**Background**

Riggers on building sites and in workshops often hang a chain, sling or shackle from a crane hook, ring or beam clamp for a short job. An open S-hook does this quickly, but slack gear can jump out of it. We need a lifting S-hook with a sprung safety latch at each end. The maker is a metalworking shop for rigging hardware. It has no hot forming and no coining press.

**Goals**

- Working load 0.75 t (7.36 kN), pulled from end to end.
- No permanent set at 1.5 times the working load and no break at 4 times, the coefficients of the EU Machinery Directive for lifting accessories.
- Each latch opens under one gloved thumb with no more than 10 N at its free end, and shuts by itself in any attitude.
- A snagged sling may push outward on the middle of a shut latch with 2 kN. Nothing may bend permanently.
- Each throat opens to at least 35 mm, for bunched slings and links that enter at a slant.

**Constraints**

- Each end takes round-section links and rings up to 25 mm thick, with the latch shut behind them.
- Each end also threads through plate eyes with a 20 mm round hole, in plate up to 12 mm thick.
- Headroom lost between the two bearing points: 180 mm at most.
- Mass: 1.0 kg at most, since it is carried up ladders.
- A flat field of at least 40 x 7 mm for permanent load and trace marking, readable with the latches shut.
- Outdoor use, from -40 to 200 °C, as for the Grade 8 chain it works with.
- Volume: 5,000 a year.

---

## What the loads ask

The pull runs through both bowl bottoms. Each bend stands off that line, so it sees bending as well as tension. At 0.75 t this is the main load case. The 2 kN snag is separate and goes through latch, pivot and hook tip. The latches carry none of the lifted load.

## The S: round bar, 18 mm

| Option | Result |
|---|---|
| Drop forging | Needs hot forming, which the shop lacks |
| S cut from plate | A 15 mm square section matches the bending strength of 18 mm round, but is 21 mm across corners and will not enter a 20 mm eye unless every edge is rounded |
| Bent round bar | Smooth for slings, no dies; chosen |

The inside bend radius is 27 mm, so tip and shank stand 54 mm apart. An open latch takes about 14 mm of that and leaves 40 mm of throat. At a 23 mm radius only about 32 mm would remain.

The bend's centre line is 36 mm from the load line, so the moment is 7,360 N x 36 mm = 265 N m. Over a section modulus of 573 mm³, with a factor of 1.23 for the curve and 29 MPa of tension, the inside of the bend sees about 600 MPa. At 1.5 times the load that is 900 MPa. 42CrMo4 hardened and tempered to about 40 HRC yields near 1,100 MPa.

A 16 mm bar with the same inside radius would reach about 1,210 MPa and yield. A 20 mm bar would not enter the 20 mm eye and would bring the product to about 1.06 kg.

The bowls' bearing points are 160 mm apart. This leaves a straight shank of 78 mm, lying 43° off the load line. It has room for both latch mounts clear of the bends.

## Which way the latch swings

An outward-opening latch would be held against a 2 kN snag by its spring alone, which gives a few newtons. An inward-opening one shuts against the inside of the hook's tip. Its nose reaches 59.5 mm from the pivot and the nearest corner of the tip is 54 mm away, so it cannot swing past.

A vee across the nose centres it on the round tip, which sinks 1.8 mm into it. Opened, the forked nose lands on the shank after 57.4°.

## Mounting a pivot on a loaded bar

| Option | Result |
|---|---|
| 8 mm hole through the shank | Leaves 5 mm of bar on each side and a stress raiser in the piece that carries the load |
| Lug welded on the shank | No hole in the bar, but the weld needs preheat and crack testing; chosen |

Each lug stands on the side of the shank away from the load line, where bending puts the surface in compression. The weld is made before hardening. The lug is 6 mm thick at the eye and 4 mm at the foot, so that a 3 mm fillet weld fits round the foot under the spring.

## The latch under a snag

With 2 kN at 31 mm from the pivot, the tip pushes back at a lever of about 36 mm, with 1.7 kN. The blade's weakest section, where the cheeks end, is about 19 mm from that contact and sees 32 N m. Its modulus is about 57 mm³, so the stress is about 550 MPa.

A latch folded from 2.5 mm sheet has only 24 mm³ there and would see about 1,300 MPa. A casting can have 2 mm cheeks, a 2.5 mm back and a 4.5 mm blade in one piece. In 42CrMo4 at 36 HRC it yields near 950 MPa.

The pivot takes about 1.4 kN. The rivet's 7.9 mm shank sees 0.7 kN x 9 mm = 6.3 N m, or about 130 MPa. The lug's foot, 9 mm below the pivot, sees about 30 MPa. The 1.7 kN on the tip acts 61 mm from the back of the bend, which sees about 230 MPa.

## Spring force on the thumb

A double torsion spring has one coil on each side of the lug, which keeps the push central. The wire is 1.2 mm, the mean coil diameter 12.5 mm, with 3.3 turns a side. Music wire slowly loses force if kept above about 120 °C, and a limp spring can leave a throat open, so the wire is stainless 1.4310, which serves up to about 250 °C. The two coils together give about 260 N mm per radian, arms included. Formed 34° more open than they sit, they push with about 2.8 N at the nose when shut and 7 N when open. The wire then sees about 450 and 1,220 MPa, against a strength of about 1,850 MPa. Even if the latch's 50 g sat wholly at its nose, its weight would be 0.5 N.

## Pieces and how they are made

| Piece | Count | Material | Process | What it asks of the shape |
|---|---|---|---|---|
| Hook | 1 | 42CrMo4, red powder coat | Bend soft bar, mill marking flat, weld lugs, harden, coat | One radius for both bends, straight tips |
| Lug | 2 | S355 | Laser cut, mill saddle and foot, tumble; drill and ream after welding | Flat outline, foot milled in one set-up |
| Latch | 2 | 42CrMo4, yellow zinc plate | Investment cast, drill, harden, tumble, plate | Pocket open to one side for a two-part wax die |
| Spring | 2 | Stainless spring wire 1.4310, unplated | CNC wire forming, stress relieve | One continuous wire |
| Rivet | 2 | C10C, zinc plated | Cold head, plate, orbital riveting | Stepped shank, soft tail |

The bar's outer surface stretches by 9/36 = 25 % in the bend, so it is bent annealed. The marking flat is milled 1 mm deep into the side of the shank, near the neutral axis of the bending. No finished part is bought.

## Order of assembly

1. Seat both lugs on the shank in a jig, preheat and weld. Drill, ream and countersink the pivot holes, so that they are square to the finished S.
2. Harden and temper, crack test, proof load, then powder coat with the holes masked.
3. Set a spring over one lug with its loop on the shank, and hold it with a short 6 mm pilot pin.
4. Lay the latch over it, nose inside the tip, and press until the holes line up.
5. Push the rivet in from the marked side, which drives the pilot out, and form its tail. The rivet's shoulder bears on the far cheek, so riveting does not squeeze coils or lug.
6. Repeat at the other end and cycle both latches.

## Check against the brief

| Target | Verdict |
|---|---|
| No set at 1.5 x 0.75 t | Met by calculation at room temperature: 900 MPa against about 1,100. At 200 °C the steel yields about an eighth lower, near 960 MPa; with so little to spare, its hot yield must be measured before release |
| No break at 4 times (29.4 kN) | To be tested; a fully plastic bend at 1,250 MPa holds 972 mm³ x 1,250 / 36 mm = 34 kN |
| Thumb force up to 10 N | Met: about 7 N, fully open |
| Shuts in any attitude | Met: 2.8 N against at most 0.5 N of weight |
| 2 kN snag | Met by calculation: latch 550 MPa against about 950, rivet 130 MPa against about 200, lug 30 MPa against 355, hook 230 MPa against about 1,100 |
| Throat 35 mm | Met: 40 mm |
| 25 mm links, latch shut behind | Met: the nose passes about 5 mm clear |
| 20 mm eye in 12 mm plate | Met: the bar needs 18.7 mm in the bend |
| Headroom 180 mm | Met: 160 mm |
| Mass 1.0 kg | Met: about 0.9 kg, of which the bar is 0.74 kg |
| Marking field 40 x 7 mm | Met: 45 x 8.2 mm, between the end radii; it reaches 4.1 mm from the shank's axis, and the shut latches stay 8 mm from that axis |
| -40 to 200 °C | Springs met by calculation: the stainless wire serves up to about 250 °C, and if heat took a third of the 2.8 N, 1.9 N would still stand against at most 0.5 N of weight. Before release their closing force must be tested after a long spell at 200 °C. Toughness at -40 °C to be tested |
| Outdoor use | Not shown: yellow passivation loses much of its protection above about 70 °C. Latch and hook need coats rated for 200 °C, proved by salt spray after heating |
| 5,000 a year | Not shown: the shop's hours for 10,000 latches and welded lugs have to be worked out |

Weak spots:

- There is no second lock. Anything that presses on a latch's back can open it. This stays open: the buyer must be asked whether the latches need a lock.
- The coils are wider than the rivet and hang 1.7 mm off its centre.
- The nose can still move about 1.3 mm sideways on the tip.
- The weld has little room: a 4 mm fillet would touch the spring.

design.py (build123d, millimetres) builds the pieces and their assembly, and ends with product, the parts list, where each made piece names the folder of its shop programs. Its other words: bodies: what moves as one, the first standing still; joins: how the copies of a body hold; joints: a tree, each at 0 in the pose drawn; flexible: thin and springy; stops: copies that meet at the end of a range; springs: their two ends; order: each copy with the way it comes from, and how far; show: about six seconds of the product at work; stands: false if it is held, hung or bolted down; mounted: what a wall, door or bench holds; set: formed after fitting; carries: the load of its use; yearly: how many are made in a year; spec: the ratings, loads, sizes and flows of such a product.

FILE: design.py
"""Grade 8 lifting S-hook for 0.75 t, with a sprung safety latch across each throat."""

from math import asin, atan2, degrees, hypot, pi, radians, sqrt, tan

from build123d import *


WORKING_LOAD = 7360  # N
HAND_FORCE, SLING_FORCE = 150, 2000  # N on a latch: by hand, and from a sling that snags inside

# Hook: x along the shank, y toward the upper tip, z toward the marked side
BAR_D = 18
INSIDE_LENGTH = 160
BEND_R = 36  # centre line
TIP_LENGTH = 33.5
END_CHAMFER = 1.5
FIELD_FROM, FIELD_TO = -31, 16  # flat for the load marking: milled instead of coined
FIELD_DEPTH, FIELD_R = 1, 1
BOWL_RISE = (INSIDE_LENGTH + BAR_D) / 2 - BEND_R
HALF_SHANK = sqrt(BOWL_RISE**2 - BEND_R**2)
SHANK_ANGLE = degrees(asin(BEND_R / BOWL_RISE))  # from the load line
PIVOT = Vector(-22.5, 18)  # of the upper latch

# Lug: origin on the pivot
LUG_T = 6
LUG_R = 8  # stays in the heel's slot over the whole swing
LUG_BASE, FOOT_SLOPE, KNEE_R = 27, 45, 4  # as cut from plate
LUG_HEIGHT, SADDLE_STOCK = PIVOT.Y - BAR_D / 2, 0.5  # the saddle seats the lug on the bar
FOOT_LENGTH, FOOT_T = 25, 4  # the weld bead that fills out the foot and blends it into the bar is left out
REBATE_H, REBATE_R = 4, 1  # room round the foot for the weld, clear of spring and heel
PIVOT_HOLE, HOLE_MOUTH = 8, 8.6  # in the lug and the near cheek; countersink

# Latch: origin on the pivot, y toward the nose, x toward the shank
LATCH_LENGTH, LATCH_WIDTH = 59, 23
CHEEK_R, CHEEK_END, CHEEK_T = 10, 31, 2
WALL = 2.5  # of the back
HUMP_X, HUMP_Y = -11, 11  # crest of the back
BLADE_X, BLADE_T, BLADE_FROM = -4.5, 4.5, 25  # inner face, thickness, start
SCOOP_R, SCOOP_DEPTH, SCOOP_ANGLE = 50, 1.5, 15  # thins each edge of the back where the cheeks end
NOSE_FROM, NOSE_WIDTH = 44, 13
FORK_WIDTH, FORK_DEPTH, FORK_R = 6, 11.5, 2
SEAT_DEPTH = 1.8  # so far the hook's tip sinks into a 120 degree vee across the prongs
SLOT_WIDTH, SLOT_END, SLOT_R = LUG_T + 0.6, 6, 1  # the heel's slot guides the latch on the lug
FACET_ANGLE = 6
BACK_BLEND, EDGE_R, NOSE_R = 20, 0.8, 1
NEST_R, NEST_CENTRE = 7.5, Vector(1, -0.5)  # inside of the heel, clear of the coils over the whole swing
POCKET_R = 0.5

# Rivet: origin under the head; the far cheek is clamped between shoulder and tail, the near one is left free
RIVET_D, SPIGOT_D = PIVOT_HOLE - 0.1, 6
TAIL_HOLE = SPIGOT_D + 0.1  # in the far cheek, countersunk inside for the shoulder
CONE = (RIVET_D - SPIGOT_D) / 2  # the 45 degree shoulder lifts the coils and finds the holes
POINT_D, POINT_H = 4, 2  # lead-in on the blank
HEAD_PLAY = 0.3
HEAD_D, HEAD_H, HEAD_FLAT, HEAD_RIM = 10, 2.5, 4.5, 0.5
TAIL_D, TAIL_H = 9, 2
NECK_R = 0.25
SHOULDER = HEAD_PLAY + LATCH_WIDTH - CHEEK_T

# Spring: origin in the middle of the coils, axes as the hook's
WIRE_D, COIL_R = 1.2, 6.25
COIL_TURNS, COIL_PITCH = 3, 1.25  # whole turns a side
LOOP_R, LOOP_REACH = 4.5, 24
LEG_REACH = 13
COIL_LEAN = 2  # direction in which loop and legs push the coils against the rivet
PRELOAD = 34  # degrees on each coil: 2.8 N at the nose when shut, 6.6 N when open


def nose_angle(x, y):
    """Angle from shank to latch when the middle of the nose's corner at x stands y off the shank's axis."""
    reach = LATCH_LENGTH - NOSE_R
    return degrees(asin((y - PIVOT.Y) / hypot(x, reach)) + atan2(x, reach))


def tangent(point, radius, side):
    """Direction and length of the tangent to a point from a circle about the origin; side 1 leaves it on the right."""
    return degrees(atan2(point.Y, point.X) + side * asin(radius / point.length)), sqrt(point.length**2 - radius**2)


def polar(radius, angle):
    return Vector(radius, 0).rotate(Axis.Z, angle)


# The vee lies on the tip when shut; the fork rides on the shank when open
SHUT = nose_angle(BLADE_X - BLADE_T + NOSE_R, 2 * BEND_R - BAR_D / 2 + SEAT_DEPTH - NOSE_R)
SWING = round(SHUT - nose_angle(BLADE_X - NOSE_R, sqrt(BAR_D**2 - FORK_WIDTH**2) / 2 + NOSE_R), 1)
LATCH_PLACE = Location(PIVOT, SHUT - 90)

# The coils rest against the rivet, the loop on the shank, the legs in the latch's back
COIL_CENTRE = PIVOT + polar(COIL_R - (WIRE_D + RIVET_D) / 2, SHUT - 90 + COIL_LEAN)
LOOP_END = Vector(PIVOT.X + LOOP_REACH, (BAR_D + WIRE_D) / 2)
LEG_X = BLADE_X + (HUMP_X + WALL - BLADE_X) * (BLADE_FROM - LEG_REACH) / (BLADE_FROM - HUMP_Y) + WIRE_D / 2
LEG_END = (LATCH_PLACE * Pos(LEG_X, LEG_REACH)).position
ARM_ANGLE, ARM_LENGTH = tangent(LOOP_END - COIL_CENTRE, COIL_R, 1)
LEG_ANGLE, LEG_LENGTH = tangent(LEG_END - COIL_CENTRE, COIL_R, -1)
COIL_ANGLE = 360 * COIL_TURNS + 180 - (LEG_ANGLE - ARM_ANGLE)
LEG_Z = LOOP_R + COIL_PITCH * COIL_ANGLE / 360


def make_hook():
    with BuildPart() as hook:
        with BuildLine():
            Line((-HALF_SHANK, 0), (HALF_SHANK, 0))
            for side in (1, -1):
                bowl = JernArc((side * HALF_SHANK, 0), (side, 0), BEND_R, 180)
                tip = Line(bowl @ 1, bowl @ 1 + (bowl % 1) * TIP_LENGTH)
        with BuildSketch(Plane(tip @ 1, z_dir=tip % 1)):
            Circle(BAR_D / 2)
        sweep()
        chamfer(hook.faces().filter_by(GeomType.PLANE).edges(), END_CHAMFER)
        # Marking flat
        with BuildSketch(Plane.XZ):
            with Locations((FIELD_FROM, BAR_D / 2 - FIELD_DEPTH)):
                RectangleRounded(FIELD_TO - FIELD_FROM, BAR_D / 2, FIELD_R, align=Align.MIN)
        extrude(amount=BAR_D / 2, both=True, mode=Mode.SUBTRACT)
    return hook.part


def lug_outline():
    with BuildSketch() as outline:
        Trapezoid(LUG_BASE, LUG_HEIGHT + SADDLE_STOCK, FOOT_SLOPE, align=(Align.CENTER, Align.MAX))
        Circle(LUG_R)
        fillet(outline.vertices().group_by(Axis.Y)[1], KNEE_R)
    return outline.sketch


def make_lug():
    with BuildPart() as lug:
        extrude(lug_outline(), amount=LUG_T / 2, both=True)
        # Saddle
        with Locations((0, -PIVOT.Y)):
            Cylinder(BAR_D / 2, 2 * LUG_BASE, rotation=(0, 90, 0), mode=Mode.SUBTRACT)
        # Rebate round the foot
        with BuildPart(mode=Mode.SUBTRACT) as rebate:
            with BuildSketch(Plane.XZ.offset(LUG_HEIGHT - REBATE_H)):
                Circle(LUG_BASE)
                SlotOverall(FOOT_LENGTH, FOOT_T, mode=Mode.SUBTRACT)
            extrude(amount=LUG_HEIGHT)
            fillet(rebate.edges().group_by(Axis.Y)[-1], REBATE_R)
        with Locations((0, 0, LUG_T / 2)):
            CounterSinkHole(PIVOT_HOLE / 2, HOLE_MOUTH / 2, counter_sink_angle=90)
    return lug.part


def back_outline(radius=CHEEK_R, inset=0, centre=Vector()):
    """Draws the latch's back from the heel's arc to the hump, so far in from its crest, and returns the hump."""
    hump = Vector(HUMP_X + inset, HUMP_Y)
    angle = tangent(hump - centre, radius, -1)[0] + 90
    heel = CenterArc(centre, radius, angle, 270 - angle)
    Line(heel @ 0, hump)
    return hump


def make_latch(drilled=True):
    cheek_end, back = Vector(BLADE_X, CHEEK_END), BLADE_X - BLADE_T
    with BuildPart() as latch:
        # Side outline
        with BuildSketch() as side:
            with BuildLine():
                hump = back_outline()
                cheek = CenterArc((0, 0), CHEEK_R, -90, tangent(cheek_end, CHEEK_R, 1)[0])
                Polyline(hump, (back, BLADE_FROM), (back, LATCH_LENGTH), (BLADE_X, LATCH_LENGTH), cheek_end, cheek @ 1)
            make_face()
            fillet([v for v in side.vertices() if v.Y in (HUMP_Y, BLADE_FROM)], BACK_BLEND)
            fillet([v for v in side.vertices() if v.Y in (CHEEK_END, LATCH_LENGTH)], NOSE_R)
        extrude(amount=LATCH_WIDTH / 2, both=True)
        # Tapered nose, rounded edges
        with BuildSketch(Plane.YZ) as plan:
            Polygon((-LATCH_LENGTH, 0), (LATCH_LENGTH, 0), (LATCH_LENGTH, NOSE_WIDTH / 2), (NOSE_FROM, LATCH_WIDTH / 2),
                    (-LATCH_LENGTH, LATCH_WIDTH / 2), align=None)
            mirror(about=Plane.XZ)
            fillet([v for v in plan.vertices() if v.X == NOSE_FROM], BACK_BLEND)
        extrude(amount=2 * CHEEK_R, both=True, mode=Mode.INTERSECT)
        rim = latch.faces().filter_by(lambda face: abs(face.normal_at().Z) < 0.5)
        fillet(rim.edges().filter_by(lambda edge: abs(edge.center().Z) > 1), EDGE_R)
        # Scoop along each edge of the back
        with Locations([Location((back + SCOOP_DEPTH, CHEEK_END, z * LATCH_WIDTH / 2), (0, z * SCOOP_ANGLE, 0)) for z in (1, -1)]):
            Cylinder(SCOOP_R, LATCH_WIDTH, align=(Align.MAX, Align.CENTER, Align.CENTER), mode=Mode.SUBTRACT)
        # Pocket for lug and spring
        with BuildPart(mode=Mode.SUBTRACT) as pocket:
            with BuildSketch():
                with BuildLine():
                    hump, nest_end = back_outline(NEST_R, WALL, NEST_CENTRE), NEST_CENTRE - (0, NEST_R)
                    Polyline(hump, (BLADE_X, BLADE_FROM), (BLADE_X, NOSE_FROM), (2 * CHEEK_R, NOSE_FROM), (2 * CHEEK_R, nest_end.Y), nest_end)
                make_face()
            extrude(amount=LATCH_WIDTH / 2 - CHEEK_T, both=True)
            fillet(pocket.edges().filter_by(Plane.XY), POCKET_R)
        Box(CHEEK_R, CHEEK_R, LATCH_WIDTH - 2 * CHEEK_T, align=(Align.MIN, Align.MAX, Align.CENTER), mode=Mode.SUBTRACT)
        # Heel slot and fork
        with BuildSketch(Plane.YZ):
            with Locations((SLOT_END, 0)):
                RectangleRounded(3 * CHEEK_R, SLOT_WIDTH, SLOT_R, align=(Align.MAX, Align.CENTER))
            with Locations((LATCH_LENGTH, 0)):
                RectangleRounded(2 * FORK_DEPTH, FORK_WIDTH, FORK_R)
        extrude(amount=2 * CHEEK_R, both=True, mode=Mode.SUBTRACT)
        # Vee for the hook's tip: two sides of a hexagon round the bar
        with BuildSketch(LATCH_PLACE.inverse() * Pos(0, 2 * BEND_R) * Plane.YZ.location):
            RegularPolygon(BAR_D / 2, 6, major_radius=False)
        extrude(amount=HALF_SHANK, mode=Mode.SUBTRACT)
        # Facet along the free edge of each cheek
        crease = polar(1, tangent(cheek_end, HEAD_D / 2, 1)[0])
        with BuildSketch(Plane(cheek_end, x_dir=crease.rotate(Axis.Z, -90), z_dir=-crease)):
            Polygon((0, LATCH_WIDTH / 2), (CHEEK_R, LATCH_WIDTH / 2 - CHEEK_R * tan(radians(FACET_ANGLE))), (CHEEK_R, LATCH_WIDTH / 2), align=None)
            mirror(about=Plane.XZ)
        extrude(amount=LATCH_LENGTH, mode=Mode.SUBTRACT)
        if drilled:
            with Locations((0, 0, LATCH_WIDTH / 2)):
                CounterSinkHole(PIVOT_HOLE / 2, HOLE_MOUTH / 2, LATCH_WIDTH / 2, 90)
            with Locations((0, 0, CHEEK_T - LATCH_WIDTH / 2)):
                CounterSinkHole(TAIL_HOLE / 2, RIVET_D / 2, counter_sink_angle=90)
    return latch.part


def make_spring():
    """A loop, a left-hand and a right-hand coil, and two legs; opening the latch winds both coils tighter."""
    with BuildPart() as spring:
        with BuildLine() as wire:
            start = polar(COIL_R, ARM_ANGLE - 90) + (0, 0, LOOP_R)
            arm = Line(start + polar(ARM_LENGTH - LOOP_R, ARM_ANGLE), start)
            TangentArc(arm @ 0, LOOP_END - COIL_CENTRE, tangent=-(arm % 0))
            coil = Helix(COIL_PITCH, LEG_Z - LOOP_R, COIL_R, lefthand=True, mode=Mode.PRIVATE)
            add(Location((0, 0, LOOP_R), ARM_ANGLE - 90) * coil)
            end = polar(COIL_R, LEG_ANGLE + 90) + (0, 0, LEG_Z)
            Line(end, end + polar(LEG_LENGTH, LEG_ANGLE))
            mirror(about=Plane.XY)
        path = wire.wire()
        with BuildSketch(Plane(path @ 0, z_dir=path % 0)):
            Circle(WIRE_D / 2)
        sweep(path=path)
    return spring.part


def rivet_head(diameter, height):
    """A low dome with a flat top, standing on z = 0."""
    with BuildPart() as head:
        with BuildSketch(Plane.XZ):
            with BuildLine():
                rim = Polyline((HEAD_FLAT / 2, height), (0, height), (0, 0), (diameter / 2, 0), (diameter / 2, HEAD_RIM))
                RadiusArc(rim @ 1, rim @ 0, -diameter / 2)
            make_face()
        revolve(axis=Axis.Z)
    return head.part


def make_rivet(riveted=True):
    """As set, or as headed, with the tail's metal still in a longer, pointed spigot."""
    head, tail = rivet_head(HEAD_D, HEAD_H), rivet_head(TAIL_D, TAIL_H)
    point = Solid.make_cone(SPIGOT_D / 2, POINT_D / 2, POINT_H)
    end = SHOULDER + CHEEK_T + (0 if riveted else (tail.volume - point.volume) / (pi * SPIGOT_D**2 / 4))
    with BuildPart() as rivet:
        with BuildSketch(Plane.XZ):
            Polygon((0, 0), (0, -end), (SPIGOT_D / 2, -end), (SPIGOT_D / 2, -SHOULDER - CONE), (RIVET_D / 2, -SHOULDER), (RIVET_D / 2, 0), align=None)
        revolve(axis=Axis.Z)
        add(head)
        fillet(rivet.edges().filter_by_position(Axis.Z, 0, 0).sort_by(SortBy.LENGTH)[0], NECK_R)
        add(Pos(0, 0, -end) * Rot(180, 0, 0) * (tail if riveted else point))
    return rivet.part


# The hook hangs with its load line upright; the lower latch is the upper one after half a turn
UPPER = Pos(0, 0, INSIDE_LENGTH / 2 + BAR_D) * Rot(90, 0, 0) * Rot(0, 0, 90 - SHANK_ANGLE)
ENDS = {"upper": UPPER, "lower": UPPER * Rot(0, 0, 180)}

if __name__ == "__main__":
    hook, lug, latch, spring, rivet = make_hook(), make_lug(), make_latch(), make_spring(), make_rivet()
    assembly = Compound(children=[
        UPPER * hook,  # Hook-1
        *[end * Pos(PIVOT) * lug for end in ENDS.values()],  # Lug
        *[end * Pos(COIL_CENTRE) * spring for end in ENDS.values()],  # Spring
        *[end * LATCH_PLACE * latch for end in ENDS.values()],  # Latch
        *[end * Pos(PIVOT.X, PIVOT.Y, LATCH_WIDTH / 2 + HEAD_PLAY) * rivet for end in ENDS.values()],  # Rivet
    ])


def spot(end, point, z=0):
    """A point of the hook's frame at that end, in the product's frame."""
    return [round(v, 3) for v in (ENDS[end] * Pos(point.X, point.Y, z)).position]


def way(end, x, y):
    return [round(a - b, 3) for a, b in zip(spot(end, Vector(x, y)), spot(end, Vector()))]


SIDES = list(enumerate(ENDS, 1))
product = {
    "name": "Lifting S-hook with two safety latches, 0.75 t",
    "yearly": 5000,
    "pieces": {
        "Hook": {"folder": "hook", "material": "alloy steel 42CrMo4", "finish": "#c8141c paint"},  # powder coat
        "Lug": {"folder": "lug", "material": "structural steel S355", "finish": "#c8141c paint"},  # powder coat
        "Latch": {"folder": "latch", "material": "alloy steel 42CrMo4", "finish": "#c2b584 zinc"},  # quenched and tempered, yellow passivated
        "Spring": {"folder": "spring", "material": "stainless spring steel", "finish": "stainless steel", "flexible": True},  # 1.4310 wire, EN 10270-3, unplated: stands 200 °C
        "Rivet": {"folder": "rivet", "material": "cold-heading steel C10C", "finish": "zinc steel", "set": True},
    },
    "bodies": {"hook": ["Hook-1", "Lug-1", "Lug-2"], **{f"{end} latch": [f"Latch-{n}", f"Rivet-{n}"] for n, end in SIDES}},
    "joins": [
        *[[f"Lug-{n}", "Hook-1", "weld"] for n, end in SIDES],  # MAG, preheated: a 3 mm fillet all round the foot, in its rebate
        *[[f"Rivet-{n}", f"Latch-{n}", "stake"] for n, end in SIDES],
    ],
    "joints": [{"name": end, "type": "hinge", "on": "hook", "moves": f"{end} latch", "at": spot(end, PIVOT), "axis": [0, 1, 0], "range": [0, SWING]} for n, end in SIDES],
    "stops": [{"joint": end, "at": at, "between": [f"Latch-{n}", "Hook-1"]} for n, end in SIDES for at in (0, SWING)],
    # Each spring bears on its latch with two legs, of which the near one is named
    "springs": [{"copy": f"Spring-{n}", "from": ["hook", spot(end, LOOP_END)], "to": [f"{end} latch", spot(end, LEG_END, LEG_Z)]} for n, end in SIDES],
    "order": [
        {"put": ["Hook-1"]},
        *[{"put": [f"Lug-{n}"], "from": way(end, 0, 1), "travel": 25} for n, end in SIDES],
        # The weldment is drilled, hardened and coated here
        # A short pilot pin as thick as the spigot holds each spring on its lug while the latch winds it up; the rivet pushes the pin out
        *[step for n, end in SIDES for step in (
            {"put": [f"Spring-{n}"], "from": way(end, 0, 1), "travel": 20},
            {"put": [f"Latch-{n}"], "from": way(end, -1, 0), "travel": 60},
            {"put": [f"Rivet-{n}"], "from": [0, -1, 0], "travel": 35},
        )],
    ],
    "show": [{"move": {end: to}, "seconds": seconds} for end in ENDS for to, seconds in ((SWING, 2), (0, 1))],
    "carries": [{"on": ["Hook-1"], "newtons": WORKING_LOAD}],
    "stands": False,
    "mounted": ["Hook-1"],  # it hangs loose by its upper bowl
    "spec": {
        "size": [None, None, INSIDE_LENGTH + 2 * BAR_D],
        "grams": 900,
        "loads": [
            {"on": "Hook-1", "newtons": WORKING_LOAD, "way": [0, 0, -1], "at": [0, 0, BAR_D]},
            *[{"on": "Latch-1", "newtons": force, "way": direction, "at": spot("upper", (LATCH_PLACE * Pos(BLADE_X, reach)).position)}
              for force, direction, reach in ((SLING_FORCE, [-1, 0, 0], CHEEK_END), (HAND_FORCE, [1, 0, 0], CHEEK_END), (HAND_FORCE, [0, 1, 0], LATCH_LENGTH))],
        ],
    },
}
